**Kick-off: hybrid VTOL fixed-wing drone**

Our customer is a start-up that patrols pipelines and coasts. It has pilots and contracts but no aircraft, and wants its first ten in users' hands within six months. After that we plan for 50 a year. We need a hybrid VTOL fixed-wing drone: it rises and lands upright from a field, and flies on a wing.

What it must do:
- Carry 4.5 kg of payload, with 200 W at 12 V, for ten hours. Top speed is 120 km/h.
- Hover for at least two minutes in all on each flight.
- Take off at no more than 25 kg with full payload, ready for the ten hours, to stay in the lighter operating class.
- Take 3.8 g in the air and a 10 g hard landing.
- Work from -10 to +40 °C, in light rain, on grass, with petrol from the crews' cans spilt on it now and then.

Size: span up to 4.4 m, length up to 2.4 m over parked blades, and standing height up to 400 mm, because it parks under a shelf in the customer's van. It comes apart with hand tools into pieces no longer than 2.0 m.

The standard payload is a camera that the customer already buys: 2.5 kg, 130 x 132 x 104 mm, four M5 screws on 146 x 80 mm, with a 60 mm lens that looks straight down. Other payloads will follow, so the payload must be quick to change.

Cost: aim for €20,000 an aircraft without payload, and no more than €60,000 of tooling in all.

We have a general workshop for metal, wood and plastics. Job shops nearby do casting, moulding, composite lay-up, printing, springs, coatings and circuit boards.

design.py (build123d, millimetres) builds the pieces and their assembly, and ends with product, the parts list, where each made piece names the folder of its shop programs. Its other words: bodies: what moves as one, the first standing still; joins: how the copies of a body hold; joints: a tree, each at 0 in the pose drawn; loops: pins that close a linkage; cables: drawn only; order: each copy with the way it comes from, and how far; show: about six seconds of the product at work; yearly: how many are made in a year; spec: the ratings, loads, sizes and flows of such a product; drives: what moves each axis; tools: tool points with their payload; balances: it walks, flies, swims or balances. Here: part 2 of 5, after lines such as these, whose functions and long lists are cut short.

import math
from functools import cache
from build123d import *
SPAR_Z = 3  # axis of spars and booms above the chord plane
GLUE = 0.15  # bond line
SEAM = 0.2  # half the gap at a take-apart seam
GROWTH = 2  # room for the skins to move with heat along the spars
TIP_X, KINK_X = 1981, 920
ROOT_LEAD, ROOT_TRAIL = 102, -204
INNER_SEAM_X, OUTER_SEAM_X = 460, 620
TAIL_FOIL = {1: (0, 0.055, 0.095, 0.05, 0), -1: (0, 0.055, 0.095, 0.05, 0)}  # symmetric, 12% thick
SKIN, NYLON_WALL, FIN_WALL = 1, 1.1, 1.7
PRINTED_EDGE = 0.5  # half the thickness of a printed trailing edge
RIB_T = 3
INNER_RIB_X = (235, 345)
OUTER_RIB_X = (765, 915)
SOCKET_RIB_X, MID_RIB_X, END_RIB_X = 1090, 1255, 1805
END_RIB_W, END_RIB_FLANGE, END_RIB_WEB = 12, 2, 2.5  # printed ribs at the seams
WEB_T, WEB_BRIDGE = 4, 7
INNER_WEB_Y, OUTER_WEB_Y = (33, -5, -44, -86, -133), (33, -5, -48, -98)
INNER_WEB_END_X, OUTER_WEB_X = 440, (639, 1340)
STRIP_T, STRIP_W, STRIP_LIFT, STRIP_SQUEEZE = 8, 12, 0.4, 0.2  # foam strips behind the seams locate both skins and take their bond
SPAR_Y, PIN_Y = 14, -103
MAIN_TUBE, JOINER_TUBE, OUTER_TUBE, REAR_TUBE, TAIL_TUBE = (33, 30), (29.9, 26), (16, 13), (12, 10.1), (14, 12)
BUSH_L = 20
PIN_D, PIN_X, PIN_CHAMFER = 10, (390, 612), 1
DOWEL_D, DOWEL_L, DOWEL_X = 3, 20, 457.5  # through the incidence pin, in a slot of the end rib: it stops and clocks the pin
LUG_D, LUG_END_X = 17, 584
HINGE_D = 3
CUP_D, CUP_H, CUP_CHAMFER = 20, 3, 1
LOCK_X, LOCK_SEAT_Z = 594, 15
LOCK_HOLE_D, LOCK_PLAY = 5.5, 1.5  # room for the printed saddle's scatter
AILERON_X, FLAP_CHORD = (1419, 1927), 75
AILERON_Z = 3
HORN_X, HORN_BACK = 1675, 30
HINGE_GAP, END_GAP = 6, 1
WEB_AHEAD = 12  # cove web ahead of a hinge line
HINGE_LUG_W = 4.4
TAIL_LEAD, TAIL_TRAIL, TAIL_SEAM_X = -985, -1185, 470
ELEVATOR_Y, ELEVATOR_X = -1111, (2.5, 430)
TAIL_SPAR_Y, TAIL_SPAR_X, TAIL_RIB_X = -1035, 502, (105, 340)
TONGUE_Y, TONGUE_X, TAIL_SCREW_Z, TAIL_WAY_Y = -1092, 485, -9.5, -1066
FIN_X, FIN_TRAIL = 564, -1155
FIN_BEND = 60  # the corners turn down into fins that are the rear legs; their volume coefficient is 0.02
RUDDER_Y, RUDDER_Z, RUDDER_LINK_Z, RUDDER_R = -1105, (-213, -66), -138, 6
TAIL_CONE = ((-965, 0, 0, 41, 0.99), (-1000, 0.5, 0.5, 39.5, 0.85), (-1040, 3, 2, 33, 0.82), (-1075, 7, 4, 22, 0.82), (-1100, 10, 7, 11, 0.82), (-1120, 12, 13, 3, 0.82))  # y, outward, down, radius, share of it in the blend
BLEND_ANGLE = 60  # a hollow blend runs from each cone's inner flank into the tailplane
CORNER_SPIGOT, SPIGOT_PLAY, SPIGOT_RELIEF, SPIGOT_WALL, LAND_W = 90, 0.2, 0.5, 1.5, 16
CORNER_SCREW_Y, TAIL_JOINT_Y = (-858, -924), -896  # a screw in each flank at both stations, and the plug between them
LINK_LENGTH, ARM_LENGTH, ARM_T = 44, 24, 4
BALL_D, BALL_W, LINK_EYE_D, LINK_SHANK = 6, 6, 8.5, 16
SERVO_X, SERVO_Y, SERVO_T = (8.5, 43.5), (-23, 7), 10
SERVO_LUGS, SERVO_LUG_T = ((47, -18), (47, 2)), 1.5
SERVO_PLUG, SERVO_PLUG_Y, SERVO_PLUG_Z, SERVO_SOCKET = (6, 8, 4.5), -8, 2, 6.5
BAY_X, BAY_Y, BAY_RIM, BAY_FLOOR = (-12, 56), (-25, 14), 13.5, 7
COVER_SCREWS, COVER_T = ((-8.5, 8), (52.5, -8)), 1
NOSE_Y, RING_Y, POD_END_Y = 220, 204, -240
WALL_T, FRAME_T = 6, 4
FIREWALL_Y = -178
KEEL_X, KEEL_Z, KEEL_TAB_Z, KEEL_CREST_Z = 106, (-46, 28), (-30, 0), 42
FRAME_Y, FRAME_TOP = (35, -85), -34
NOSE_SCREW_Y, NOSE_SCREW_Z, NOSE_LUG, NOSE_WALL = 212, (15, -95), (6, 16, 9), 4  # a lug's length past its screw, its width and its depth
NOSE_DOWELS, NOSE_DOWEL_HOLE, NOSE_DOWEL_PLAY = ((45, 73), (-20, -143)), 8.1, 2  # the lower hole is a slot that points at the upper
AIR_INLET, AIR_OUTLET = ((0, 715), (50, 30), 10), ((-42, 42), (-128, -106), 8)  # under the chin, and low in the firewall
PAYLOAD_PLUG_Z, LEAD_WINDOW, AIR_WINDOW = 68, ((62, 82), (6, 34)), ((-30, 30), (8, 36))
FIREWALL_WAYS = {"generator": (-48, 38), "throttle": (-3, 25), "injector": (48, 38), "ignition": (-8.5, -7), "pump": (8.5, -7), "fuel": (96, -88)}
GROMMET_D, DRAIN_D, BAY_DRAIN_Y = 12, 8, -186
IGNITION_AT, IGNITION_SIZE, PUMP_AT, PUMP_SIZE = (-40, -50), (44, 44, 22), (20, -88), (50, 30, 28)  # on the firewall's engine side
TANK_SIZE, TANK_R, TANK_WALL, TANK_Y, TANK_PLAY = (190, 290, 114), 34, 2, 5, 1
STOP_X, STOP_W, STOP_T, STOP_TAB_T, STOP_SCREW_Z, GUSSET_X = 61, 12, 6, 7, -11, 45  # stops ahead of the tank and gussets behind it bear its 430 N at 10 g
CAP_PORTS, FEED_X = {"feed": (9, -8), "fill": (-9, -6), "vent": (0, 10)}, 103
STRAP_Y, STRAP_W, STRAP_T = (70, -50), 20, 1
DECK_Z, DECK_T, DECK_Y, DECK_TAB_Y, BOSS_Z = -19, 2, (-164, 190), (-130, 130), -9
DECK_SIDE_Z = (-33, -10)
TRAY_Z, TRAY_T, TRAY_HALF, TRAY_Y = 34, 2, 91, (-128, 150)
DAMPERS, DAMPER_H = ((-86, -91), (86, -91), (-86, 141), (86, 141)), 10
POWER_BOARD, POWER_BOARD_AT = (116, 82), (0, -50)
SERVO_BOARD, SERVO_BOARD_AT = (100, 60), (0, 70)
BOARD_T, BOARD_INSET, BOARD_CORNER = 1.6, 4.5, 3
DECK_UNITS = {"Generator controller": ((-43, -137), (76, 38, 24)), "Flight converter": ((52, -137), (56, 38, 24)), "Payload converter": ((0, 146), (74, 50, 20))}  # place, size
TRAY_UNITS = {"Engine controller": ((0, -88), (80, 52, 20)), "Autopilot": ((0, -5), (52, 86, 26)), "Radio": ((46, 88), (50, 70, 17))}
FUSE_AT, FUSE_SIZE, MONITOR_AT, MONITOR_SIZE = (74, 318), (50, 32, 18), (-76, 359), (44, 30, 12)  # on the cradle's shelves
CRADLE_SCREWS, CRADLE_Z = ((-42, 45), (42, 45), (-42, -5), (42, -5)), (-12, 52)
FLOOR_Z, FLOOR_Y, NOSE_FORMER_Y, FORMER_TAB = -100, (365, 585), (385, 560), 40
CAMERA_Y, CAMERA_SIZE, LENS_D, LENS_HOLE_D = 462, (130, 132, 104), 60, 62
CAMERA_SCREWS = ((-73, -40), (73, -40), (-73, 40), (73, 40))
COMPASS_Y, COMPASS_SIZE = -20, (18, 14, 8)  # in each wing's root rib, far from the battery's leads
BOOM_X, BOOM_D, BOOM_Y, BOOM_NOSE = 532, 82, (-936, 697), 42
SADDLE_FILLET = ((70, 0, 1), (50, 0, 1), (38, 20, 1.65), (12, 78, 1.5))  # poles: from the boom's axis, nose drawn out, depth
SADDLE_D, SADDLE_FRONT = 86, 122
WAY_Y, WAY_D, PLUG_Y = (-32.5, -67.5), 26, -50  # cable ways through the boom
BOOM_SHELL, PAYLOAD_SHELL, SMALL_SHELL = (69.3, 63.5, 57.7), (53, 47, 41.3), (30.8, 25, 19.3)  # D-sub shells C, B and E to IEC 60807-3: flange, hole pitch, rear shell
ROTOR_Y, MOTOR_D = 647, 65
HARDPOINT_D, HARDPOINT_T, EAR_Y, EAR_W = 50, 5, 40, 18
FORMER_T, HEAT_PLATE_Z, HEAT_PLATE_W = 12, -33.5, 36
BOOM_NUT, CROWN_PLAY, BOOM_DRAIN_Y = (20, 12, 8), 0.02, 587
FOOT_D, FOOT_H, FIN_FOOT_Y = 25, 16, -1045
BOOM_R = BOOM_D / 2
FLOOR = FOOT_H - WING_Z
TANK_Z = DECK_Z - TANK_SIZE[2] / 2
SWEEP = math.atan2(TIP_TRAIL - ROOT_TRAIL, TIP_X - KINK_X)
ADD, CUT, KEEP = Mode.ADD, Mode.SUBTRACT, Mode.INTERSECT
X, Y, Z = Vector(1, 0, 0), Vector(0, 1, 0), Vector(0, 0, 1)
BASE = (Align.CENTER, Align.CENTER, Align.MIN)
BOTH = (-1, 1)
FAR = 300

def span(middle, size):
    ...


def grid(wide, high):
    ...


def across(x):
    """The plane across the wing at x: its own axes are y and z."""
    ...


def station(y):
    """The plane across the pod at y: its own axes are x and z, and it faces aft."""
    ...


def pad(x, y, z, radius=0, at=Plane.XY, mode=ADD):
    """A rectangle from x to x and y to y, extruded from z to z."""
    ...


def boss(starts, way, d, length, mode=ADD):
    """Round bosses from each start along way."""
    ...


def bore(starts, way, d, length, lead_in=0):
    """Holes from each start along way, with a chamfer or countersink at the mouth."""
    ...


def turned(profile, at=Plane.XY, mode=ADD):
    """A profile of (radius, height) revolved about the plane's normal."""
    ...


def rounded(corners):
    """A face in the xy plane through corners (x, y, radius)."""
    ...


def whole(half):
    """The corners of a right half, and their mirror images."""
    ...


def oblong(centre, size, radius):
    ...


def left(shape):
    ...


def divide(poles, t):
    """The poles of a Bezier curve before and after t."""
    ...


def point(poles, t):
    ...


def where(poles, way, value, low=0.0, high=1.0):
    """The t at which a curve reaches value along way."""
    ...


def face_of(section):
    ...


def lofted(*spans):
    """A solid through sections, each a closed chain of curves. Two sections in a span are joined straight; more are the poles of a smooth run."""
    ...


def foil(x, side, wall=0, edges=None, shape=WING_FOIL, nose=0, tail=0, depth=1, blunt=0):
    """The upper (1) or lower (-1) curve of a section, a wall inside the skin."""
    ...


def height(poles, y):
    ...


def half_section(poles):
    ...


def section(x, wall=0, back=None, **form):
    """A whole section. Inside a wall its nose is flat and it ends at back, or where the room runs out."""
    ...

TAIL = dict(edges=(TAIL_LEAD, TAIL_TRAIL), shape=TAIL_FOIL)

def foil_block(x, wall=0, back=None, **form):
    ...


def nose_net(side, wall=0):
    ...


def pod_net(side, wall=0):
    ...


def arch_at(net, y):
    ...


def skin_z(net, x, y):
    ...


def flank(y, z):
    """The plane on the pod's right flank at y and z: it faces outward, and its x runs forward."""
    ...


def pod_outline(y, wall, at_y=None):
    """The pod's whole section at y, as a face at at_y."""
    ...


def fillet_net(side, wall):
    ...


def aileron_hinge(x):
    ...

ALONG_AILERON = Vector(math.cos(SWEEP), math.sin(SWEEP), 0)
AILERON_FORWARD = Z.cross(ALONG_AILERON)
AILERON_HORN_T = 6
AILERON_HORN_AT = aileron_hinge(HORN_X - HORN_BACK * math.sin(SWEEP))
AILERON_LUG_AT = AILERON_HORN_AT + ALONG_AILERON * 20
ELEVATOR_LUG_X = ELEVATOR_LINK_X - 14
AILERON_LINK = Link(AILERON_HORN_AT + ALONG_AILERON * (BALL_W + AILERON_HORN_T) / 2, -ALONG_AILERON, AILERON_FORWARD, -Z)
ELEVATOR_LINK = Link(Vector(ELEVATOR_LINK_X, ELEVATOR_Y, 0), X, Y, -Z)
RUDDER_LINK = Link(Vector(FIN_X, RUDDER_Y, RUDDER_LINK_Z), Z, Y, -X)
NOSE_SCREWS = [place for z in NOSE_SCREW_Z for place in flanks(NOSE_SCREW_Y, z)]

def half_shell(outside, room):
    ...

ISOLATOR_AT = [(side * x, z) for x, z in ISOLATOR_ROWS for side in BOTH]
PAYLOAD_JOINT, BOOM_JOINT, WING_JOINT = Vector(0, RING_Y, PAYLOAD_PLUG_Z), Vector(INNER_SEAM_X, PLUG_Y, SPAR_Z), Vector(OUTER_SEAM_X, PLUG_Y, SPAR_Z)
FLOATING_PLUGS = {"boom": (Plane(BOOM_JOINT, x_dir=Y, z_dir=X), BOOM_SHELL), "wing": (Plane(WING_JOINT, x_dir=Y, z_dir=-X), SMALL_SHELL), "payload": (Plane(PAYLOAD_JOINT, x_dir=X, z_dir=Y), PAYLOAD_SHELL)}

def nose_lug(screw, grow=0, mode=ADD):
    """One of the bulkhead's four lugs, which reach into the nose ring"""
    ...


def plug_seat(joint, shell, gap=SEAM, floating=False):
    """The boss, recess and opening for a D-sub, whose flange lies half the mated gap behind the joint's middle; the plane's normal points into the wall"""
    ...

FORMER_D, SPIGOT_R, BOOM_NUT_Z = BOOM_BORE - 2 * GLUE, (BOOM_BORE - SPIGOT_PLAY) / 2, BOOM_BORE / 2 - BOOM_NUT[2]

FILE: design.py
def former(length):
    """A ring that carries a boom nut above and the heat plate's end below. It is oval, so that a tube at its least bore gives to it"""
    start = FORMER_T / 2 - length
    turned(((FORMER_D / 2 - 4, start), (FORMER_D / 2, start), (FORMER_D / 2, FORMER_T / 2 - 1), (FORMER_D / 2 - 1, FORMER_T / 2), (FORMER_D / 2 - 4, FORMER_T / 2)), station(0))
    pad(span(0, BOOM_NUT[0] + 6), span(0, FORMER_T), (BOOM_NUT_Z - 2.5, BOOM_NUT_Z + 3))
    pad(span(0, HEAT_PLATE_W + 4), span(0, FORMER_T), (HEAT_PLATE_Z, HEAT_PLATE_Z + 3))
    with BuildSketch(station(-start)) as relief:
        Circle(BOOM_R)
        Ellipse(FORMER_D / 2 - 1, FORMER_D / 2 + 0.1, mode=CUT)
    extrude(relief.sketch, length, dir=-Y, mode=CUT)
    pad(span(0, BOOM_NUT[0] + 2 * GLUE), span(0, FORMER_T + 2 * GLUE), (BOOM_NUT_Z - 0.1, BOOM_R), mode=CUT)
    pad(span(0, HEAT_PLATE_W + 2 * GLUE), span(0, FORMER_T + 2 * GLUE), (-BOOM_R, HEAT_PLATE_Z + 0.1), mode=CUT)
    bore((0, 0, -BOOM_R), Z, 6, BOOM_D)


def make_boom_former():
    with BuildPart() as ring:
        former(FORMER_T)
    return ring.part


def make_boom_nose():
    """The dome, with the foremost former as its spigot."""
    shoulder = BOOM_Y[1] - ROTOR_Y - EAR_Y
    with BuildPart() as nose:
        former(FORMER_T / 2 + shoulder + 0.5)
        with BuildSketch():
            with Locations((0, shoulder)):
                Ellipse(BOOM_R, BOOM_NOSE)
                Ellipse(BOOM_R - 1.4, BOOM_NOSE - 1.4, mode=CUT)
                with Locations((BOOM_R - 3, 1)):
                    Rectangle(4, 2)
                Rectangle(BOOM_D, BOOM_D, align=Align.MIN, mode=KEEP)
        revolve(axis=Axis.Y)
        bore((0, shoulder + 5, 0), -Z, 3, BOOM_D)  # drain
    return nose.part


def make_leg():
    """A streamlined strut under the front motor, screwed to the heat plate inside the boom"""
    top, foot = -BOOM_R - 4, FLOOR - SPAR_Z
    with BuildPart() as leg:
        for mode, wall, low in ((ADD, 0, foot), (CUT, 1.5, foot + 10)):
            for z, long, wide in ((top + 2, 30, 13), (low, 14, 12)):
                with BuildSketch(Plane.XY.offset(z)):
                    Ellipse(long - wall, wide - wall, rotation=90)
            loft(mode=mode)
            if not wall:
                pad(span(0, 32), span(0, 2 * EAR_Y + 16), (top, top + 9), 8)
        boss((0, -FAR / 2, 0), Y, BOOM_D, FAR, CUT)
        bore((0, 0, top), Z, 16, 9)
        bore([(0, ear * EAR_Y, top) for ear in BOTH], Z, 5.6, 9)
        bore((0, 0, foot), Z, 5, 7.5)
        bore((0, 0, foot + 13), -Y, 5, 20)
    return leg.part


def saddle_body(wall):
    """Both stubs of wing, swelling toward the boom."""
    stubs, end = [], SEAM + (2.4 if wall else 0)
    for side, seam in ((-1, INNER_SEAM_X + end), (1, OUTER_SEAM_X - end)):
        poles = [section(BOOM_X + side * out, wall, nose=nose, depth=depth) for out, nose, depth in ((min(o, abs(seam - BOOM_X) - 1), n, d) for o, n, d in SADDLE_FILLET)]
        stubs.append(lofted([section(seam, wall), poles[0]], poles))
    return stubs


@cache
def make_right_saddle():
    """The boom's own piece of wing: the joiner, the incidence pin and the lock pass through it."""
    axis, inner, outer = Vector(BOOM_X, FAR, SPAR_Z), INNER_SEAM_X + SEAM, OUTER_SEAM_X - SEAM
    with BuildPart() as room:
        add(saddle_body(NYLON_WALL))
        boss(axis, -Y, SADDLE_D + 2, 2 * FAR, CUT)
        boss((inner, SPAR_Y, SPAR_Z), X, JOINER_TUBE[0] + 4, FAR, CUT)
        boss((inner, PIN_Y, SPAR_Z), X, PIN_D + 4, FAR, CUT)
        boss((LUG_END_X - 3, PIN_Y, SPAR_Z), X, LUG_D + 3, FAR, CUT)
        boss((LOCK_X, PIN_Y, SPAR_Z + 4), Z, CUP_D + LOCK_PLAY + 3.6, 30, CUT)
    with BuildPart() as saddle:
        add(saddle_body(0))
        with BuildPart():  # the cradle under the boom
            boss((BOOM_X, SADDLE_FRONT, SPAR_Z), -Y, SADDLE_D, SADDLE_FRONT - ROOT_TRAIL - 0.5)
            pad(span(BOOM_X, FAR), (-FAR, FAR), (SPAR_Z - 2, FAR), mode=CUT)
        add(room.part, mode=CUT)
        boss(axis, -Y, BOOM_D + 2 * GLUE, 2 * FAR, CUT)
        bore((inner, SPAR_Y, SPAR_Z), X, JOINER_TUBE[0] + 0.3, FAR, 0.6)
        bore((inner, PIN_Y, SPAR_Z), X, PIN_D + 0.3, FAR, 0.6)
        bore((outer, PIN_Y, SPAR_Z), -X, LUG_D + 0.4, outer - LUG_END_X + 1, 0.6)
        bore((LOCK_X, PIN_Y, LOCK_SEAT_Z), Z, CUP_D + LOCK_PLAY, 20)
        bore((LOCK_X, PIN_Y, LOCK_SEAT_Z), -Z, LOCK_HOLE_D, 8)
        bore([(BOOM_X - SADDLE_D / 2 - 2, y, SPAR_Z) for y in WAY_Y], X, 21, 10)
        bore((BOOM_X + BOOM_R - 5, WAY_Y[0] - 7, SPAR_Z), X, 12, 10)
        plug_seat(*FLOATING_PLUGS["boom"], floating=True)
        plug_seat(*FLOATING_PLUGS["wing"], floating=True)
    return saddle.part


def make_left_saddle():
    return left(make_right_saddle())


def corner_body(wall):
    """The tailplane's section, carried round a quarter turn and down the fin."""
    start, handle = FIN_X - FIN_BEND, 0.552

    def laid(edges, depth, place):
        thick = FIN_WALL if wall and edges != flat else wall
        return [[place(p.Y, p.Z) for p in side] for side in section(0, thick, edges=edges, shape=TAIL_FOIL, depth=depth)]

    flat, fin = (TAIL_LEAD, TAIL_TRAIL), (TAIL_LEAD, FIN_TRAIL)
    seam = laid(flat, 1, lambda y, n: Vector(TAIL_SEAM_X + SEAM + (2 if wall else 0), y, n))
    bend = [laid(flat, 1, lambda y, n: Vector(start - 18, y, n)), laid(flat, 1, lambda y, n: Vector(start + handle * (FIN_BEND + n), y, n)),
            laid((TAIL_LEAD, FIN_TRAIL - 8), 1, lambda y, n: Vector(FIN_X + n, y, handle * (FIN_BEND + n) - FIN_BEND)), laid(fin, 1, lambda y, n: Vector(FIN_X + n, y, -FIN_BEND))]
    return lofted([seam, bend[0]], bend, [bend[-1], laid(fin, 1.05, lambda y, n: Vector(FIN_X + n, y, FLOOR + (10 if wall else 0)))])


def tail_cone(wall):
    rings = []
    for y, out, down, radius, share in ((BOOM_Y[0], 0, 0, BOOM_R, 1), *TAIL_CONE):
        centre, r = Vector(BOOM_X + out, y + wall, SPAR_Z - down), radius - wall * 1.15
        foot, blend, top, flank = (centre - X.rotate(Axis.Y, angle) * reach for angle, reach in ((0, r), (BLEND_ANGLE / 2, r - radius * (1 - share)), (BLEND_ANGLE, r), (180, r)))
        rings.append(Wire([Edge.make_three_point_arc(foot, blend, top), Edge.make_three_point_arc(top, flank, foot)]))
    return Solid.make_loft(rings)


def servo_bay_walls(link):
    link.pad(BAY_X, BAY_Y, (-BAY_FLOOR, BAY_RIM), 3)


def servo_bay_pocket(link):
    """Room for a wing servo and its arm, with posts for its lugs and its cover, and a way for its plug"""
    link.pad((-5.5, SERVO_X[1] + 0.3), (SERVO_Y[0] - 0.3, SERVO_Y[1] + 0.3), (-SERVO_T / 2 - 0.2, BAY_RIM), mode=CUT)
    link.pad((-5.5, SERVO_X[0]), (0, BAY_Y[1] - 1.2), (0, BAY_RIM), mode=CUT)
    link.pad((SERVO_X[1], SERVO_LUGS[0][0] + 3.3), (SERVO_Y[0] - 0.3, SERVO_Y[1] + 0.3), (-SERVO_LUG_T / 2, BAY_RIM), mode=CUT)
    link.pad((SERVO_X[0] + 4, SERVO_X[1] - 4), (SERVO_Y[0] + 4, SERVO_Y[1] - 4), (-BAY_FLOOR - 0.01, 0), 3, CUT)
    bore([link.at(x, y, 0) for x, y in SERVO_LUGS], -link.out, 1.7, BAY_FLOOR)
    bore([link.at(x, y, BAY_RIM) for x, y in COVER_SCREWS], -link.out, 1.7, 7)
    link.pad((SERVO_X[1], BAY_X[1] + 0.5), span(SERVO_PLUG_Y, SERVO_PLUG[1] + 1), span(SERVO_PLUG_Z, SERVO_PLUG[2] + 1), mode=CUT)


TAIL_JOINT = Vector(BOOM_X, TAIL_JOINT_Y, SPAR_Z)
CORNER_SCREWS = [Plane((BOOM_X + side * BOOM_R, y, SPAR_Z), x_dir=Y, z_dir=X * side) for side in BOTH for y in CORNER_SCREW_Y]
CORNER_INSERT_DEPTH = BOOM_R - SPIGOT_R + 0.1


def corner_spigot():
    """A tube with four lands that bear on the boom's bore; the thin boom gives between them. Its floor holds the tail's socket"""
    axis, floor = Plane((BOOM_X, BOOM_Y[0], SPAR_Z), x_dir=Z, z_dir=Y), TAIL_JOINT_Y - BOOM_Y[0]
    inside = SPIGOT_R - SPIGOT_RELIEF - SPIGOT_WALL
    with BuildPart() as spigot:
        turned(((inside, -3), (SPIGOT_R, -3), (SPIGOT_R, CORNER_SPIGOT - 3), (SPIGOT_R - 0.8, CORNER_SPIGOT), (inside, CORNER_SPIGOT), (inside, floor), (0, floor), (0, floor - 2), (inside, floor - 2)), axis)
        with BuildSketch(axis) as relief:
            Circle(BOOM_R)
            Circle(SPIGOT_R - SPIGOT_RELIEF, mode=CUT)
            Rectangle(BOOM_D, LAND_W, mode=CUT)
            Rectangle(LAND_W, BOOM_D, mode=CUT)
        extrude(relief.sketch, CORNER_SPIGOT, dir=Y, mode=CUT)
        for screw in CORNER_SCREWS:
            turned(((0, -10), (5, -10), (7, -2), (0, -2)), screw)
            bore(screw.origin, -screw.z_dir, 5, 10)
        plug_seat(Plane(TAIL_JOINT, x_dir=X, z_dir=-Y), SMALL_SHELL, 0)
    return spigot.part


@cache
def make_right_tail_corner():
    """The boom's tail cone, the tailplane's end and the fin, in one piece that plugs into the boom."""
    seam, hinge = TAIL_SEAM_X + SEAM, Vector(FIN_X, RUDDER_Y, RUDDER_Z[0] - 0.4)
    cove = RUDDER_Z[1] - RUDDER_Z[0] + 0.8
    with BuildPart() as room:
        add(corner_body(NYLON_WALL))
        add(tail_cone(NYLON_WALL))
        pad(span(FIN_X, 40), (FIN_TRAIL - 10, RUDDER_Y + RUDDER_R + 2.5), (FLOOR, RUDDER_Z[1] + 8), mode=CUT)
        boss((seam, TAIL_SPAR_Y, 0), X, TAIL_TUBE[0] + 4, TAIL_SPAR_X + GROWTH + 3 - seam, CUT)
        pad((seam, TONGUE_X + 12), span(TONGUE_Y, 18), (-20, 20), mode=CUT)
        RUDDER_LINK.pad(BAY_X, BAY_Y, (-2 * BAY_FLOOR, BAY_RIM), 3, CUT)
        pad(span(BOOM_X, FAR), (BOOM_Y[0] - 3, 0), (-FAR, FAR), mode=CUT)
    with BuildPart() as corner:
        add(corner_body(0))
        add(tail_cone(0))
        servo_bay_walls(RUDDER_LINK)
        add(room.part, mode=CUT)
        bore((BOOM_X, BOOM_Y[0], SPAR_Z), -Y, 2 * (SPIGOT_R - SPIGOT_RELIEF - SPIGOT_WALL), 4)
        add(corner_spigot())
        pad(span(FIN_X, 40), (FIN_TRAIL - 10, RUDDER_Y + 4), (hinge.Z, hinge.Z + cove), mode=CUT)
        bore(hinge, Z, 2 * RUDDER_R + 2, cove)
        bore((FIN_X, RUDDER_Y, FLOOR), Z, HINGE_D + 0.2, RUDDER_Z[1] + 6.5 - FLOOR)
        servo_bay_pocket(RUDDER_LINK)
        bore((seam, TAIL_SPAR_Y, 0), X, TAIL_TUBE[0] + 0.3, TAIL_SPAR_X + GROWTH + 1 - seam, 0.6)
        pad((seam, TONGUE_X + 9), span(TONGUE_Y, 14.4), span(0, 10.4), mode=CUT)
        bore((TONGUE_X, TONGUE_Y, TAIL_SCREW_Z), Z, 4.5, 5, lead_in=2.23)
        bore((TONGUE_X, TONGUE_Y, TAIL_SCREW_Z), -Z, 8.96, 3)
        bore((seam, TAIL_WAY_Y, 0), X, 12, 4)
        bore((FIN_X, FIN_FOOT_Y, FLOOR), Z, 5, 11)
    return corner.part


def make_left_tail_corner():
    return left(make_right_tail_corner())


# ---------------------------------------------------------------- control surfaces


class Flap:
    """An aileron or elevator. Its plane holds the hinge and the trailing edge; x runs from its inboard end."""

    def __init__(self, root, tip, chord, **form):
        normal = (tip - root).cross(Vector(0, chord, root.Z)).normalized()
        self.plane, self.chord = Plane(root, x_dir=X - normal * normal.X, z_dir=normal), chord
        self.length, rise, _ = self.plane.to_local_coords(tip)
        self.skew = rise / self.length
        self.radii = [(height(foil(p.X, 1, **form), p.Y) - height(foil(p.X, -1, **form), p.Y)) / 2 - 0.4 for p in (root, tip)]

    def curves(self, x, side, wall):
        """A round nose about the hinge, and the flank that runs from it to the trailing edge."""
        outer = self.radii[0] + (self.radii[1] - self.radii[0]) * x / self.length
        r = outer - wall
        nose, flank = ((r, -wall), (0.97 * r, 0.55 * r), (0.55 * r, r), (0, r)), ((0, r), (-self.chord / 2, 0.6 * outer - wall), (-self.chord, -wall))
        return [[Vector(x, x * self.skew + y, side * z) for y, z in poles] for poles in (nose, flank)]

    def body(self, side, wall=0):
        halves = [self.curves(x, side, wall) for x in (-wall, self.length + wall)]
        return lofted([[nose, flank, [flank[-1], nose[0]]] for nose, flank in halves])

    def core(self, ends):
        """What fills it between two stations."""
        sections = []
        for x in ends:
            nose, flank = self.curves(x, 1, SKIN + GLUE)
            upper = [divide(nose, where(nose, Z, 0.5))[1], divide(flank, where(flank, Z, 0.6))[0]]
            lower = [[Vector(p.X, p.Y, -p.Z) for p in reversed(poles)] for poles in reversed(upper)]
            sections.append([*upper, [upper[1][-1], lower[0][0]], *lower, [lower[1][-1], upper[0][0]]])
        return lofted(sections)

    def slot(self, at, ahead):
        """Corners of a routed slot square to the hinge, from so far to so far ahead of a point on it."""
        middle, along = self.plane.to_local_coords(at), Vector(1, self.skew).normalized()
        corners = oblong((0, sum(ahead) / 2), (SLOT_W, ahead[1] - ahead[0]), SLOT_W / 2 - 0.1)
        return [(*tuple(middle + along * x + Z.cross(along) * y)[:2], radius) for x, y, radius in corners]

    def skin(self, side, openings):
        with BuildPart() as skin:
            half_shell(self.body(side), self.body(side, SKIN))
            for _, face in openings:
                extrude(face, FAR, both=True, mode=CUT)
        return skin.part

    def rib(self, x):
        with BuildPart() as rib:
            add(self.core((x, x + FLAP_RIB_T)))
            bore((x - 1, (x - 1) * self.skew, 0), (1, self.skew, 0), HINGE_D + 0.3, FLAP_RIB_T + 2)
        return rib.part

    def horn_rib(self, ends, lug):
        """The block that holds the horn and turns on the hinge pin each side of the lug, in the airframe's coordinates."""
        add(self.plane.location * self.core([x - self.plane.origin.X for x in ends]))
        pad(span(0, HINGE_LUG_W + 0.6), (-5.5, 20), (-4.5, 4.5), at=lug, mode=CUT)
        pad(span(0, HINGE_LUG_W + 0.6), (0, 20), (-20, 20), at=lug, mode=CUT)
        bore(lug.origin - lug.x_dir * 50, lug.x_dir, HINGE_D + 0.3, 100)


SLOT_W, FLAP_RIB_T, LUG_SLOT = 6.6, 4, (-3, 20)
HORN_TOP, CUP_SEAT = 0.5, 2.5  # above the aileron's hinge
AILERON_FRAME = Plane(aileron_hinge(AILERON_X[0]), x_dir=ALONG_AILERON, z_dir=Z)
AILERON_CUP = AILERON_HORN_AT - AILERON_FORWARD * HORN_BACK + Z * CUP_SEAT
ELEVATOR_LUG_AT, ELEVATOR_HORN_AT = Vector(ELEVATOR_LUG_X, ELEVATOR_Y, 0), ELEVATOR_LINK.hinge + X * (BALL_W + ARM_T) / 2
AILERON = Flap(*map(aileron_hinge, AILERON_X), FLAP_CHORD)
ELEVATOR = Flap(*(Vector(x, ELEVATOR_Y, 0) for x in ELEVATOR_X), ELEVATOR_Y - TAIL_TRAIL, **TAIL)


def aileron_openings(side):
    cup = AILERON.plane.to_local_coords(AILERON_CUP)
    horn = ("cup washer", discs([(cup.X, cup.Y)], CUP_D + 1)[0]) if side > 0 else ("horn", rounded(AILERON.slot(AILERON_HORN_AT, (-HORN_BACK - 10, 0.5))))
    return [horn, ("hinge lug", rounded(AILERON.slot(AILERON_LUG_AT, LUG_SLOT)))]


def elevator_openings(side):
    horn = [] if side > 0 else [("horn", rounded(ELEVATOR.slot(ELEVATOR_HORN_AT, (-20, 0))))]
    return [*horn, ("hinge lug", rounded(ELEVATOR.slot(ELEVATOR_LUG_AT, LUG_SLOT)))]


@cache
def make_right_upper_aileron_skin():
    return AILERON.skin(1, aileron_openings(1))


@cache
def make_right_lower_aileron_skin():
    return AILERON.skin(-1, aileron_openings(-1))


@cache
def make_right_upper_elevator_skin():
    return ELEVATOR.skin(1, elevator_openings(1))


@cache
def make_right_lower_elevator_skin():
    return ELEVATOR.skin(-1, elevator_openings(-1))


def make_left_upper_aileron_skin():
    return left(make_right_upper_aileron_skin())


def make_left_lower_aileron_skin():
    return left(make_right_lower_aileron_skin())


def make_left_upper_elevator_skin():
    return left(make_right_upper_elevator_skin())


def make_left_lower_elevator_skin():
    return left(make_right_lower_elevator_skin())


def make_aileron_root_rib():
    return AILERON.rib(0)


def make_aileron_tip_rib():
    return AILERON.rib(AILERON.length - FLAP_RIB_T)


def make_elevator_rib():
    return ELEVATOR.rib(0)


@cache
def make_right_aileron_horn_rib():
    horn = AILERON_FRAME.shift_origin(AILERON_HORN_AT)
    with BuildPart() as block:
        AILERON.horn_rib((HORN_X - 13, AILERON_LUG_AT.X + 7), AILERON_FRAME.shift_origin(AILERON_LUG_AT))
        pad(span(0, AILERON_HORN_T + 0.2), (-HORN_BACK - 6.2, -4.8), (-20, HORN_TOP), at=horn, mode=CUT)
        pad(span(0, AILERON_HORN_T + 0.2), (-10, 6), (-20, -7), at=horn, mode=CUT)
        bore(AILERON_CUP, Z, CUP_D + 0.4, 10)
        bore(AILERON_CUP, -Z, 4.5, 5)
    return block.part


def horn_slot(at):
    pad(span(0, ARM_T + 0.2), (-18.2, -3.8), (-20, 1), at=at, mode=CUT)
    pad(span(0, ARM_T + 0.2), (-10, 6), (-20, -5), at=at, mode=CUT)


@cache
def make_right_elevator_horn_rib():
    with BuildPart() as block:
        ELEVATOR.horn_rib((ELEVATOR_LUG_X - 7, ELEVATOR_HORN_AT.X + 6), Plane(ELEVATOR_LUG_AT))
        horn_slot(Plane(ELEVATOR_HORN_AT))
    return block.part


def make_left_aileron_horn_rib():
    return left(make_right_aileron_horn_rib())


def make_left_elevator_horn_rib():
    return left(make_right_elevator_horn_rib())


def rudder_body(ends, wall=0):
    r, end, edge = RUDDER_R - wall, RUDDER_Y - FIN_TRAIL - 9 * wall, PRINTED_EDGE * (0.6 if wall else 1)
    sides = (((0, r), (-end / 2, 0.6 * r), (-end, edge)), ((-end, edge), (-end, -edge)), ((-end, -edge), (-end / 2, -0.6 * r), (0, -r)), ((0, -r), (1.33 * r, -r), (1.33 * r, r), (0, r)))
    return lofted([[[Vector(x, y, z) for y, z in side] for side in sides] for x in ends])


@cache
def make_right_rudder():
    """Hollow but for its ends and its horn's seat; x runs down its hinge"""
    length, horn = RUDDER_Z[1] - RUDDER_Z[0], RUDDER_Z[1] - RUDDER_LINK_Z - (BALL_W + ARM_T) / 2
    with BuildPart() as rudder:
        add(rudder_body((0, length)))
        for ends in ((3, horn - 5), (horn + 5, length - 3)):
            add(rudder_body(ends, NYLON_WALL), mode=CUT)
        bore((0, 0, 0), X, HINGE_D + 0.3, length)
        bore([(-5, -10, 0), (length - 5, -10, 0)], X, 5, 10)  # powder leaves here
        horn_slot(Plane((horn, 0, 0)))
    return rudder.part


def make_left_rudder():
    return left(make_right_rudder())


# ---------------------------------------------------------------- ribs and webs


def lying(section):
    """A section across the wing, laid into the xy plane."""
    face = face_of([[Vector(p.Y, p.Z, 0) for p in side] for side in section])
    return face if face.normal_at().Z > 0 else -face


def camber(x, y, **form):
    return (height(foil(x, 1, **form), y) + height(foil(x, -1, **form), y)) / 2


def strip_front(upper, lift):
    """The point of an upper skin's inside that the seam strip's corner lies against."""
    return point(upper, where(upper, Z, lift + STRIP_T / 2 - STRIP_SQUEEZE, 0, 0.4))


def strip_back(x, **form):
    """Where a rib's nose ends, behind the seam strip."""
    return strip_front(foil(x, 1, SKIN, **form), 0 if form else STRIP_LIFT).Y - STRIP_W - GLUE


def notch_z(x, y):
    """Where a rib and a web are halved into each other."""
    return height(foil(x + RIB_T, 1, SKIN), y) - WEB_BRIDGE


def rib(x, holes, slots, back=None, webs=(), whole_nose=False, **form):
    """A plywood rib whose inboard face is at x. Holes are (y, z, diameter); slots are (y, y, width) on the camber line; it is notched for a web at each y."""
    with BuildPart() as plate:
        with BuildSketch():
            add(lying(section(x + RIB_T, SKIN + GLUE, back, **form)))
            for y, z, d in holes:
                with Locations((y, z)):
                    Circle(d / 2, mode=CUT)
            for front, rear, wide in slots:
                ends = [(y, camber(x, y, **form)) for y in (front, rear)]
                SlotCenterPoint(((front + rear) / 2, (ends[0][1] + ends[1][1]) / 2), ends[0], wide, mode=CUT)
            for y in webs:
                add(window(span(y, WEB_T + 2 * GLUE), (notch_z(x, y), FAR)), mode=CUT)
            if not whole_nose:
                add(window((strip_back(x + RIB_T, **form), FAR), (-FAR, FAR)), mode=CUT)
        extrude(amount=RIB_T)
    return plate.part


def spar_hole(tube, y=SPAR_Y, z=SPAR_Z):
    return y, z, tube[0] + 2 * GLUE


def hinge_hole(x):
    return aileron_hinge(x + RIB_T / 2).Y, AILERON_Z, HINGE_D + 0.5

HINGE_RIB_X = AILERON_X[0] - END_GAP - RIB_T, AILERON_X[1] + END_GAP


def web_front(x):
    return aileron_hinge(x).Y + (WEB_AHEAD + WEB_T) / math.cos(SWEEP)


def make_inner_rib():
    return rib(INNER_RIB_X[0], (spar_hole(MAIN_TUBE), spar_hole(REAR_TUBE, PIN_Y), (62, 4, 22)), ((-24, -76, 12),), webs=INNER_WEB_Y)


def make_outer_rib():
    return rib(OUTER_RIB_X[0], (spar_hole(MAIN_TUBE), (62, 4, 22), (-26, 4, 24)), ((-62, -84, 16), (-114, -135, 9)), webs=OUTER_WEB_Y)


def make_socket_rib():
    return rib(SOCKET_RIB_X, (spar_hole(MAIN_TUBE), (56, 4, 20), (-26, 4, 22)), ((-62, -84, 14),), webs=OUTER_WEB_Y)


def make_middle_rib():
    return rib(MID_RIB_X, (spar_hole(OUTER_TUBE), (52, 4, 16), (-26, 4, 20)), ((-60, -84, 11),), webs=OUTER_WEB_Y)


def make_inner_hinge_rib():
    return rib(HINGE_RIB_X[0], (spar_hole(OUTER_TUBE), hinge_hole(HINGE_RIB_X[0]), (44, 3, 18)), ((-12, -48, 17),))


def make_aileron_rib():
    return rib(END_RIB_X, (spar_hole(OUTER_TUBE), (-12, 3, 12)), (), back=web_front(END_RIB_X + RIB_T))


def make_outer_hinge_rib():
    return rib(HINGE_RIB_X[1], (spar_hole(OUTER_TUBE), hinge_hole(HINGE_RIB_X[1]), (-10, 3, 12)), ())


def make_tip_rib():
    return rib(TIP_X - RIB_T, (), (), whole_nose=True)


TAIL_SPAR_HOLE, TAIL_WEB_FRONT = spar_hole(TAIL_TUBE, TAIL_SPAR_Y, 0), ELEVATOR_Y + WEB_AHEAD + WEB_T
TAIL_HINGE_RIB_X = ELEVATOR_X[1] + END_GAP


def make_tail_rib():
    return rib(0, (TAIL_SPAR_HOLE, (-1014, 0, 10)), ((-1056, -1082, 12),), back=TAIL_WEB_FRONT, **TAIL)


def make_tail_hinge_rib():
    return rib(0, (TAIL_SPAR_HOLE, (-1014, 0, 10), (ELEVATOR_Y, 0, HINGE_D + 0.2)), ((-1056, -1082, 12),), **TAIL)


def web(ends, lugs):
    """The foam strip that closes a cove, bonded to both skins. Ends are (along, bottom, top); the hinge lugs pass through it."""
    with BuildPart() as strip:
        with BuildSketch():
            (a, low_a, high_a), (b, low_b, high_b) = ends
            Polygon((a, low_a), (b, low_b), (b, high_b), (a, high_a), align=None)
            with Locations(*((x, 0) for x in lugs)):
                Rectangle(HINGE_LUG_W + 0.6, 8.3, mode=CUT)
        extrude(amount=WEB_T)
    return strip.part


def web_end(along, x, y, z, **form):
    return along, *(height(foil(x, side, SKIN, **form), y) - z for side in (-1, 1))


def make_aileron_web():
    along = lambda x: (x - AILERON_X[0]) / math.cos(SWEEP) + WEB_AHEAD * math.tan(SWEEP)
    ends = [web_end(along(x), x, web_front(x) - WEB_T / 2, AILERON_Z) for x in AILERON_X]
    return web(ends, [(AILERON_LUG_AT - AILERON_FRAME.origin).dot(ALONG_AILERON)])


def make_tail_web():
    ends = [web_end(side * ELEVATOR_X[1], 0, TAIL_WEB_FRONT - WEB_T / 2, 0, **TAIL) for side in BOTH]
    return web(ends, (-ELEVATOR_LUG_X, 0, ELEVATOR_LUG_X))


def fillet_sections(side):
    """Sections of the skin's inside, from where the root fillet begins toward the pod."""
    return [[point(list(poles), t) for poles in zip(*fillet_net(side, SKIN))] for t in (0, 0.12, 0.24, 0.36)]


def halve(y, ribs):
    for x in ribs:
        add(window((x - GLUE, x + RIB_T + GLUE), (-FAR, notch_z(x, y) + GLUE)), mode=CUT)


def make_inner_web(y):
    """Stands along the inner wing at y, from the root fillet to the plug."""
    upper, lower = ([(poles[0].X, height(poles, y)) for poles in fillet_sections(side)] for side in (1, -1))
    with BuildPart() as strip:
        with BuildSketch() as outline:
            with BuildLine():
                Spline(*upper)
                Line(upper[-1], lower[-1])
                Spline(*lower)
                Polyline(lower[0], (INNER_WEB_END_X, lower[0][1]), (INNER_WEB_END_X, upper[0][1]), upper[0])
            make_face()
            halve(y, INNER_RIB_X)
        extrude(outline.sketch, WEB_T, dir=Z)
    return strip.part


def make_outer_web(y):
    """Stands along the outer wing at y, out to where the skins bear the load alone."""
    stations = OUTER_WEB_X[0], KINK_X, OUTER_WEB_X[1]
    with BuildPart() as strip:
        with BuildSketch() as outline:
            Polygon(*((x, height(foil(x, side, SKIN), y)) for side in BOTH for x in stations[::-side]), align=None)
            halve(y, (*OUTER_RIB_X, SOCKET_RIB_X, MID_RIB_X))
        extrude(outline.sketch, WEB_T, dir=Z)
    return strip.part


def edge_strip(sections, lift):
    """A strip that lies flat in a leading edge, through the upper skin's sections; adhesive fills the nose ahead of it."""
    front = [strip_front(poles, lift) for poles in sections]
    with BuildPart() as strip:
        with BuildSketch() as outline:
            Polygon(*((p.X, p.Y - STRIP_W) for p in front), *((p.X, p.Y) for p in reversed(front)), align=None)
        extrude(outline.sketch, STRIP_T, dir=Z)
    return strip.part


def make_inner_edge_strip():
    return edge_strip([*fillet_sections(1)[::-1], foil(INNER_SEAM_X - END_RIB_W - 1, 1, SKIN)], STRIP_LIFT)


def make_outer_edge_strip():
    return edge_strip([foil(x, 1, SKIN) for x in (OUTER_SEAM_X + END_RIB_W + 1, KINK_X, TIP_X - RIB_T - 1)], STRIP_LIFT)


def make_tail_edge_strip():
    return edge_strip([foil(side * (TAIL_SEAM_X - END_RIB_W - 1), 1, SKIN, **TAIL) for side in BOTH], 0)


def make_nose_strip():
    """A horseshoe behind the seam between the nose shells."""
    with BuildPart() as strip:
        with BuildSketch() as outline:
            for wall, mode in ((SKIN + 0.1, ADD), (SKIN + STRIP_T, CUT)):
                right, left_side = ([row[end] for row in nose_net(1, wall)] for end in (0, -1))
                face = face_of([right, [right[-1], left_side[-1]], left_side[::-1], [left_side[0], right[0]]])
                add(face if face.normal_at().Z > 0 else -face, mode=mode)
            add(window((-FAR, FAR), (0, NOSE_Y + 16)), mode=CUT)
        extrude(outline.sketch, STRIP_T, dir=Z)
    return strip.part


def cut_nose(x, **form):
    pad((-TIP_X, TIP_X), (strip_back(x, **form), FAR), (-FAR, FAR), mode=CUT)


def seam_rib(x, way, sleeves, **form):
    """A printed rib that closes a panel at a seam: a web at x, and a flange and sleeves that run inward."""
    with BuildPart() as pocket:
        add(foil_block((x + way * END_RIB_WEB, x + way * (END_RIB_W + 1)), SKIN + GLUE + END_RIB_FLANGE, **form))
        for y, z, d in sleeves:
            bore((x, y, z), X * way, d + 7, 2 * END_RIB_W)
    add(foil_block((x, x + way * END_RIB_W), SKIN + GLUE, **form))
    add(pocket.part, mode=CUT)
    for y, z, d in sleeves:
        bore((x, y, z), X * way, d, END_RIB_W, 0.5)


@cache
def make_right_inner_end_rib():
    x = INNER_SEAM_X - SEAM
    with BuildPart() as end:
        seam_rib(x, -1, (spar_hole(MAIN_TUBE), spar_hole(REAR_TUBE, PIN_Y)))
        plug_seat(Plane(BOOM_JOINT, x_dir=Y, z_dir=-X), BOOM_SHELL)
        pad((DOWEL_X - DOWEL_D / 2 - 3, x), span(PIN_Y, DOWEL_L + 5), span(SPAR_Z, DOWEL_D + 5))
        bore((x, PIN_Y, SPAR_Z), -X, REAR_TUBE[0] + 2 * GLUE, END_RIB_W)
        pad((DOWEL_X - DOWEL_D / 2, x), span(PIN_Y, DOWEL_L + 0.6), span(SPAR_Z, DOWEL_D + 0.2), mode=CUT)
    return end.part


@cache
def make_right_root_rib():
    """Its lug slides over the incidence pin, inside the saddle, and the lock screw goes through both."""
    x = OUTER_SEAM_X + SEAM
    with BuildPart() as root:
        seam_rib(x, 1, (spar_hole(MAIN_TUBE),))
        plug_seat(Plane(WING_JOINT, x_dir=Y, z_dir=X), SMALL_SHELL)
        pad(span(COMPASS_Y, COMPASS_SIZE[0] + 2 * GLUE), span(SPAR_Z, COMPASS_SIZE[1] + 2 * GLUE), (0, END_RIB_WEB), at=across(x), mode=CUT)
        turned(((0, -END_RIB_W), (LUG_D / 2 + 2, -END_RIB_W), (LUG_D / 2 + 2, 0), (LUG_D / 2, 0), (LUG_D / 2, x - LUG_END_X - 1), (LUG_D / 2 - 1, x - LUG_END_X), (0, x - LUG_END_X)), Plane((x, PIN_Y, SPAR_Z), z_dir=-X))
        bore((LUG_END_X, PIN_Y, SPAR_Z), X, PIN_D + 0.3, PIN_X[1] + 2 - LUG_END_X, 0.8)
        bore((LOCK_X, PIN_Y, SPAR_Z + LUG_D), -Z, LOCK_HOLE_D, 2 * LUG_D)
    return root.part


@cache
def make_right_tail_end_rib():
    x = TAIL_SEAM_X - SEAM
    with BuildPart() as end:
        seam_rib(x, -1, (TAIL_SPAR_HOLE, (TAIL_WAY_Y, 0, 12)), **TAIL)
        pad((x - END_RIB_W, TONGUE_X + 8), span(TONGUE_Y, 14), span(0, 10), 2)
        bore((TONGUE_X, TONGUE_Y, -5), Z, 5, 10)
    return end.part


def hinge_lug(at, reach):
    """A bar from a rib back to the hinge pin; the plane's origin is on the hinge."""
    pad(span(0, HINGE_LUG_W), (0, reach), span(0, 8), at=at)
    boss(at.origin - at.x_dir * HINGE_LUG_W / 2, at.x_dir, 8, HINGE_LUG_W)
    bore(at.origin - at.x_dir * HINGE_LUG_W / 2, at.x_dir, HINGE_D + 0.2, HINGE_LUG_W)


@cache
def make_right_aileron_servo_rib():
    x, hinge = (AILERON_LUG_AT.X - 7, AILERON_LUG_AT.X - 1), Plane(AILERON_LUG_AT, x_dir=ALONG_AILERON, z_dir=Z)
    with BuildPart() as frame:
        add(lofted([section(end, SKIN + GLUE, web_front(end)) for end in x]))
        cut_nose(x[1])
        hinge_lug(hinge, WEB_AHEAD + 12)
        servo_bay_walls(AILERON_LINK)
        servo_bay_pocket(AILERON_LINK)
        for y, z, d in (spar_hole(OUTER_TUBE), (36, 3, 12)):
            bore((x[0] - 10, y, z), X, d, 20)
    return frame.part


@cache
def make_right_elevator_servo_rib():
    with BuildPart() as frame:
        add(foil_block(span(ELEVATOR_LUG_X, HINGE_LUG_W + 0.6), SKIN + GLUE, TAIL_WEB_FRONT, **TAIL))
        cut_nose(0, **TAIL)
        hinge_lug(Plane(ELEVATOR_LUG_AT), WEB_AHEAD + 6)
        servo_bay_walls(ELEVATOR_LINK)
        servo_bay_pocket(ELEVATOR_LINK)
        for y, z, d in (TAIL_SPAR_HOLE, (-1014, 0, 10)):
            bore((ELEVATOR_LUG_X - 5, y, z), X, d, 10)
    return frame.part


def make_tail_centre_rib():
    with BuildPart() as frame:
        add(foil_block(span(0, HINGE_LUG_W), SKIN + GLUE, TAIL_WEB_FRONT, **TAIL))
        cut_nose(0, **TAIL)
        hinge_lug(Plane((0, ELEVATOR_Y, 0)), WEB_AHEAD + 6)
        for y, z, d in (TAIL_SPAR_HOLE, (-1014, 0, 10), (-1060, 0, 15), (-1080, 0, 13)):
            bore((-5, y, z), X, d, 10)
    return frame.part


def make_left_inner_end_rib():
    return left(make_right_inner_end_rib())


def make_left_root_rib():
    return left(make_right_root_rib())


def make_left_tail_end_rib():
    return left(make_right_tail_end_rib())


def make_left_aileron_servo_rib():
    return left(make_right_aileron_servo_rib())


def make_left_elevator_servo_rib():
    return left(make_right_elevator_servo_rib())


def make_spar_bush():
    """Centres the outer spar in its socket tube, and stops the joiner."""
    r, inner = MAIN_TUBE[1] / 2 - 0.1, OUTER_TUBE[0] / 2 + GLUE
    with BuildPart() as bush:
        turned(((inner, 0), (r - 0.6, 0), (r, 0.6), (r, BUSH_L - 0.6), (r - 0.6, BUSH_L), (inner, BUSH_L)))
        with PolarLocations((r + inner) / 2, 9):
            Hole(2, 2 * BUSH_L)
    return bush.part


# ---------------------------------------------------------------- frames and trays in the pod


def upright(face):
    """A face across the pod, laid into the xy plane."""
    face = station(face.center().Y).to_local_coords(face)
    return face if face.normal_at().Z > 0 else -face


def window(x, y, radius=0):
    return rounded(oblong((sum(x) / 2, sum(y) / 2), (abs(x[1] - x[0]), abs(y[1] - y[0])), radius))


def discs(points, d):
    return [Face(Wire.make_circle(d / 2, Plane((*p, 0)))) for p in points]


def keel_slots(z):
    return [window(span(side * (KEEL_X + FRAME_T / 2), FRAME_T + 0.3), z) for side in BOTH]


def tank_window(top):
    """The tank's way in and out, under the deck."""
    return window(span(0, TANK_SIZE[0] + 2 * TANK_PLAY), (DECK_Z - TANK_SIZE[2] - TANK_PLAY, top), TANK_R)


STOP_SCREWS = [(side * STOP_X, STOP_SCREW_Z) for side in BOTH]


def make_tank_stop():
    """Props the tank's front end: its foot hooks behind the bulkhead's rim, and its tab is screwed to the bulkhead's face. The hoses pass through its fork."""
    tank, back, rim = TANK_Y + TANK_SIZE[1] / 2 + TANK_PLAY, RING_Y - WALL_T, DECK_Z - TANK_SIZE[2] - TANK_PLAY + 0.5
    front, arm = RING_Y + STOP_TAB_T, DECK_Z - 6  # the arm leaves room to lift the foot over the rim
    with BuildPart() as stop:
        with BuildSketch(Plane.YZ):
            add(rounded(((tank, TANK_Z + 18, 1), (tank + STOP_T, TANK_Z + 18, 0), (back - 2, arm, 4), (RING_Y, arm, 0), (RING_Y, STOP_SCREW_Z + 10, 0), (front, STOP_SCREW_Z + 10, 3), (front, arm - 10, 6),
                         (back - 4, arm - 10, 0), (tank + STOP_T, TANK_Z + 8, 6), (tank + STOP_T, TANK_Z - 8, 6), (back, rim + 5, 0), (back + 4, rim + 5, 1), (back + 4, rim, 0), (back, rim, 0),
                         (back, rim - 5.5, 1), (back - STOP_T, rim - 5.5, 1), (back - STOP_T - 3, rim + 4, 0), (tank + STOP_T, TANK_Z - 18, 0), (tank, TANK_Z - 18, 1))))
        extrude(amount=STOP_W / 2, both=True)
        bore((0, RING_Y, STOP_SCREW_Z), Y, 4.5, STOP_TAB_T)
    return stop.part


def make_payload_bulkhead():
    """Carries the nose on four lugs; with the nose and the tank's stops off, the tank slides out through it."""
    with BuildPart() as wall:
        with BuildSketch(station(RING_Y)) as outline:
            add(upright(pod_outline(RING_Y - 1, SKIN + GLUE)))
            add([tank_window(DECK_Z + TANK_PLAY), window(*AIR_WINDOW, 8), *(window([side * x for x in LEAD_WINDOW[0]], LEAD_WINDOW[1], 6) for side in BOTH)], mode=CUT)
            add(keel_slots((KEEL_TAB_Z[0] - 0.1, KEEL_TAB_Z[1] + 0.1)) + discs(NOSE_DOWELS[:1], NOSE_DOWEL_HOLE) + discs(CRADLE_SCREWS, 5.5) + discs(STOP_SCREWS, 5), mode=CUT)
            upper, lower = map(Vector, NOSE_DOWELS)
            SlotCenterPoint(lower, lower + (upper - lower).normalized() * NOSE_DOWEL_PLAY / 2, NOSE_DOWEL_HOLE, mode=CUT)
        extrude(outline.sketch, WALL_T, dir=-Y)
        for screw in NOSE_SCREWS:
            nose_lug(screw)
            with BuildSketch(Plane(screw.origin, x_dir=Y, z_dir=-screw.y_dir)) as lead_in:
                Polygon((NOSE_LUG[0] - 1.5, -NOSE_WALL), (NOSE_LUG[0], -NOSE_WALL - 0.8), (NOSE_LUG[0], -NOSE_WALL), align=None)
            extrude(lead_in.sketch, NOSE_LUG[1] / 2, both=True, mode=CUT)
            bore(screw.origin - screw.z_dir * NOSE_WALL, -screw.z_dir, 5, 8)
        plug_seat(Plane(PAYLOAD_JOINT, x_dir=X, z_dir=-Y), PAYLOAD_SHELL, 0)
    return wall.part


def make_firewall():
    with BuildPart() as wall:
        with BuildSketch():
            add(upright(pod_outline(FIREWALL_Y, SKIN + GLUE)))
            add(keel_slots((KEEL_TAB_Z[0] - 0.1, KEEL_TAB_Z[1] + 0.1)) + discs(ISOLATOR_AT, 5.5), mode=CUT)
            add([*discs(FIREWALL_WAYS.values(), GROMMET_D), *discs(PUMP_SCREWS, 6.5), window(*AIR_OUTLET)], mode=CUT)
        extrude(amount=WALL_T)
    return wall.part


def make_keel_rib():
    """Runs from bulkhead to firewall beside the tank, and hangs on both spars; its crest over the main spar bears 1.7 kN, a landing at 10 g."""
    front, rear, (low, high), tab = RING_Y - WALL_T, FIREWALL_Y + WALL_T, KEEL_Z, KEEL_TAB_Z
    with BuildPart() as keel:
        with BuildSketch():
            Polygon((rear, low), (front, low), (front, tab[0]), (RING_Y - SEAM, tab[0]), (RING_Y - SEAM, tab[1]), (front, tab[1]), (front, high), (SPAR_Y + 110, high),
                    (SPAR_Y + 30, KEEL_CREST_Z), (SPAR_Y - 30, KEEL_CREST_Z), (PIN_Y, high), (rear, 12),
                    (rear, tab[1]), (FIREWALL_Y + SEAM, tab[1]), (FIREWALL_Y + SEAM, tab[0]), (rear, tab[0]), align=None)
            add([disc for y, z, d in (spar_hole(MAIN_TUBE), spar_hole(REAR_TUBE, PIN_Y)) for disc in discs([(y, z)], d)], mode=CUT)
            add([window((-86, -14), (-9, 17), 10), window((48, 102), (-12, 17), 12), window((116, 180), (-6, 17), 10)], mode=CUT)
            add([window(span(y, 20.3), (DECK_Z - 0.1, DECK_Z + FRAME_T + 0.1)) for y in DECK_TAB_Y], mode=CUT)
        extrude(amount=FRAME_T)
    return keel.part


def spar_frame(y):
    """A cradle from keel rib to keel rib, under the tank, with a hole for the feed hose and a notch to drain by."""
    with BuildPart() as frame:
        with BuildSketch():
            add(upright(pod_outline(y - FRAME_T, SKIN + GLUE)))
            add([window((-FAR, FAR), (FRAME_TOP, FAR)), tank_window(FAR), *keel_slots((KEEL_Z[0], 0))], mode=CUT)
            add(discs([(FEED_X, FIREWALL_WAYS["fuel"][1])], 6.5) + discs([(0, skin_z(pod_net(-1), 0, y))], 12), mode=CUT)
        extrude(amount=FRAME_T)
    return frame.part


def make_front_spar_frame():
    return spar_frame(FRAME_Y[0])


def make_rear_spar_frame():
    return spar_frame(FRAME_Y[1])


def nose_former(y):
    with BuildPart() as frame:
        with BuildSketch():
            add(upright(face_of(half_section(arch_at(nose_net(-1, SKIN + GLUE), y)))))
            add(window((-FAR, FAR), (FLOOR_Z, FAR)), mode=CUT)
            add([window(span(side * FORMER_TAB, 20), (FLOOR_Z - 1, FLOOR_Z + FRAME_T)) for side in BOTH])
            add(window((-42, 42), (FLOOR_Z - 22, FLOOR_Z - 7), 7), mode=CUT)
        extrude(amount=FRAME_T)
    return frame.part


def make_rear_nose_former():
    return nose_former(NOSE_FORMER_Y[0])


def make_front_nose_former():
    return nose_former(NOSE_FORMER_Y[1])


def make_payload_floor():
    with BuildPart() as floor:
        with BuildSketch():
            add(rounded(whole(((66, FLOOR_Y[1], 15), (90, CAMERA_Y + 45, 100), (96, FLOOR_Y[0], 15)))))
            add([window(span(side * FORMER_TAB, 20.3), (y - FRAME_T - 0.1, y + 0.1)) for y in NOSE_FORMER_Y for side in BOTH], mode=CUT)
            add(discs([(0, CAMERA_Y)], LENS_D + 4) + discs([(x, CAMERA_Y + y) for x, y in CAMERA_SCREWS], 6.5), mode=CUT)
        extrude(amount=FRAME_T)
    return floor.part


def board_holes(size):
    return grid(size[0] - 2 * BOARD_INSET, size[1] - 2 * BOARD_INSET)


def ear_holes(size, reach=5):
    return [(side * (size[0] / 2 + reach), 0) for side in BOTH]


def base_holes(size):
    return [(side * (size[0] / 2 - 8), side * (size[1] / 2 - 8)) for side in BOTH]


def about(centre, points):
    return [(centre[0] + x, centre[1] + y) for x, y in points]


BOARD_SCREWS = about(POWER_BOARD_AT, board_holes(POWER_BOARD)) + about(SERVO_BOARD_AT, board_holes(SERVO_BOARD))
UNIT_SCREWS = [p for centre, size in DECK_UNITS.values() for p in about(centre, ear_holes(size))]
PUMP_SCREWS = about(PUMP_AT, ear_holes(PUMP_SIZE, 8))
SHELF_SCREWS = [p for centre, size in ((FUSE_AT, FUSE_SIZE), (MONITOR_AT, MONITOR_SIZE)) for p in about(centre, [(y, x) for x, y in ear_holes(size)])]
TRAY_PLACES = [(name, (side * centre[0], centre[1]), size) for name, (centre, size) in TRAY_UNITS.items() for side in (BOTH if centre[0] else (1,))]
TRAY_SCREWS = [p for _, centre, size in TRAY_PLACES for p in about(centre, base_holes(size))]


def make_equipment_deck():
    """Lies on the tank between the keel ribs, with bosses for the boards, posts for the avionics tray, and gussets that stop the tank against the firewall."""
    half, top = KEEL_X - 0.1, DECK_Z + DECK_T
    tank, wall = TANK_Y - TANK_SIZE[1] / 2 - TANK_PLAY, FIREWALL_Y + WALL_T + GLUE
    with BuildPart() as deck:
        pad((-half, half), DECK_Y, (DECK_Z, top))
        for side in BOTH:
            pad((side * half, side * (half - DECK_T)), DECK_Y, DECK_SIDE_Z)
        pad((-half, half), (DECK_Y[0], DECK_Y[0] + DECK_T), (DECK_SIDE_Z[0], top))
        pad((-half, half), (DECK_Y[1] - DECK_T, DECK_Y[1]), (DECK_Z, DECK_SIDE_Z[1]))  # turned up, out of the tank's way
        pad((-half, half), span(SPAR_Y, DECK_T), (DECK_Z, SPAR_Z - MAIN_TUBE[0] / 2 - 0.5))
        bore((-KEEL_X, SPAR_Y, SPAR_Z), X, MAIN_TUBE[0] + 1, 2 * KEEL_X)
        for x, y in (((-46, 46), (-86, -64)), ((-46, 46), (-36, -10)), ((-88, -58), (-10, 6)), ((58, 88), (-10, 6)), ((-38, 38), (44, 86)), ((-34, 34), (120, 182)), ((-88, -58), (44, 112)), ((58, 88), (44, 112))):
            pad(x, y, (DECK_Z, top), 6, mode=CUT)
        for side in BOTH:
            for y in DECK_TAB_Y:
                pad((side * (half - 2), side * (KEEL_X + FRAME_T)), span(y, 20), (DECK_Z, DECK_Z + FRAME_T))
            for y in STRAP_Y:
                pad(span(side * (TANK_SIZE[0] / 2 + 1), 3), span(y, STRAP_W + 2), (DECK_Z, top), mode=CUT)
            with BuildSketch(across(side * GUSSET_X)) as gusset:
                Polygon((wall, DECK_Z), (tank - 10, DECK_Z), (tank, DECK_Z - TANK_R), (tank, TANK_Z), (wall, TANK_Z), align=None)
            extrude(gusset.sketch, DECK_T / 2, both=True)
            for y in (wall, tank - DECK_T):
                pad(span(side * GUSSET_X, STOP_W), (y, y + DECK_T), (TANK_Z, DECK_Z - TANK_R))
        boss([(x, y, top) for x, y in BOARD_SCREWS + UNIT_SCREWS], Z, 7.5, BOSS_Z - top)
        bore([(x, y, BOSS_Z) for x, y in BOARD_SCREWS + UNIT_SCREWS], -Z, 2.3, BOSS_Z - DECK_Z)
        boss([(x, y, top) for x, y in DAMPERS], Z, 9, TRAY_Z - DAMPER_H - top)
        with Locations(*((x, y, top) for x, y in DAMPERS)):
            Cone(12, 4.5, 8, align=BASE)
        bore([(x, y, TRAY_Z - DAMPER_H) for x, y in DAMPERS], -Z, 4, 8)
    return deck.part


def make_avionics_tray():
    with BuildPart() as tray:
        with BuildSketch():
            add(window((-TRAY_HALF, TRAY_HALF), TRAY_Y, 8))
            add(discs([*DAMPERS, *TRAY_SCREWS], 3.4), mode=CUT)
            add([window((36, 80), (-54, 44), 8), window((-80, -36), (-54, -6), 8), window((-62, -50), (32, 44), 4)] + [window((side * 50, side * 80), (-104, -64), 8) for side in BOTH] + [window((-14, 14), (46, 104), 8)], mode=CUT)
        extrude(amount=TRAY_T)
    return tray.part
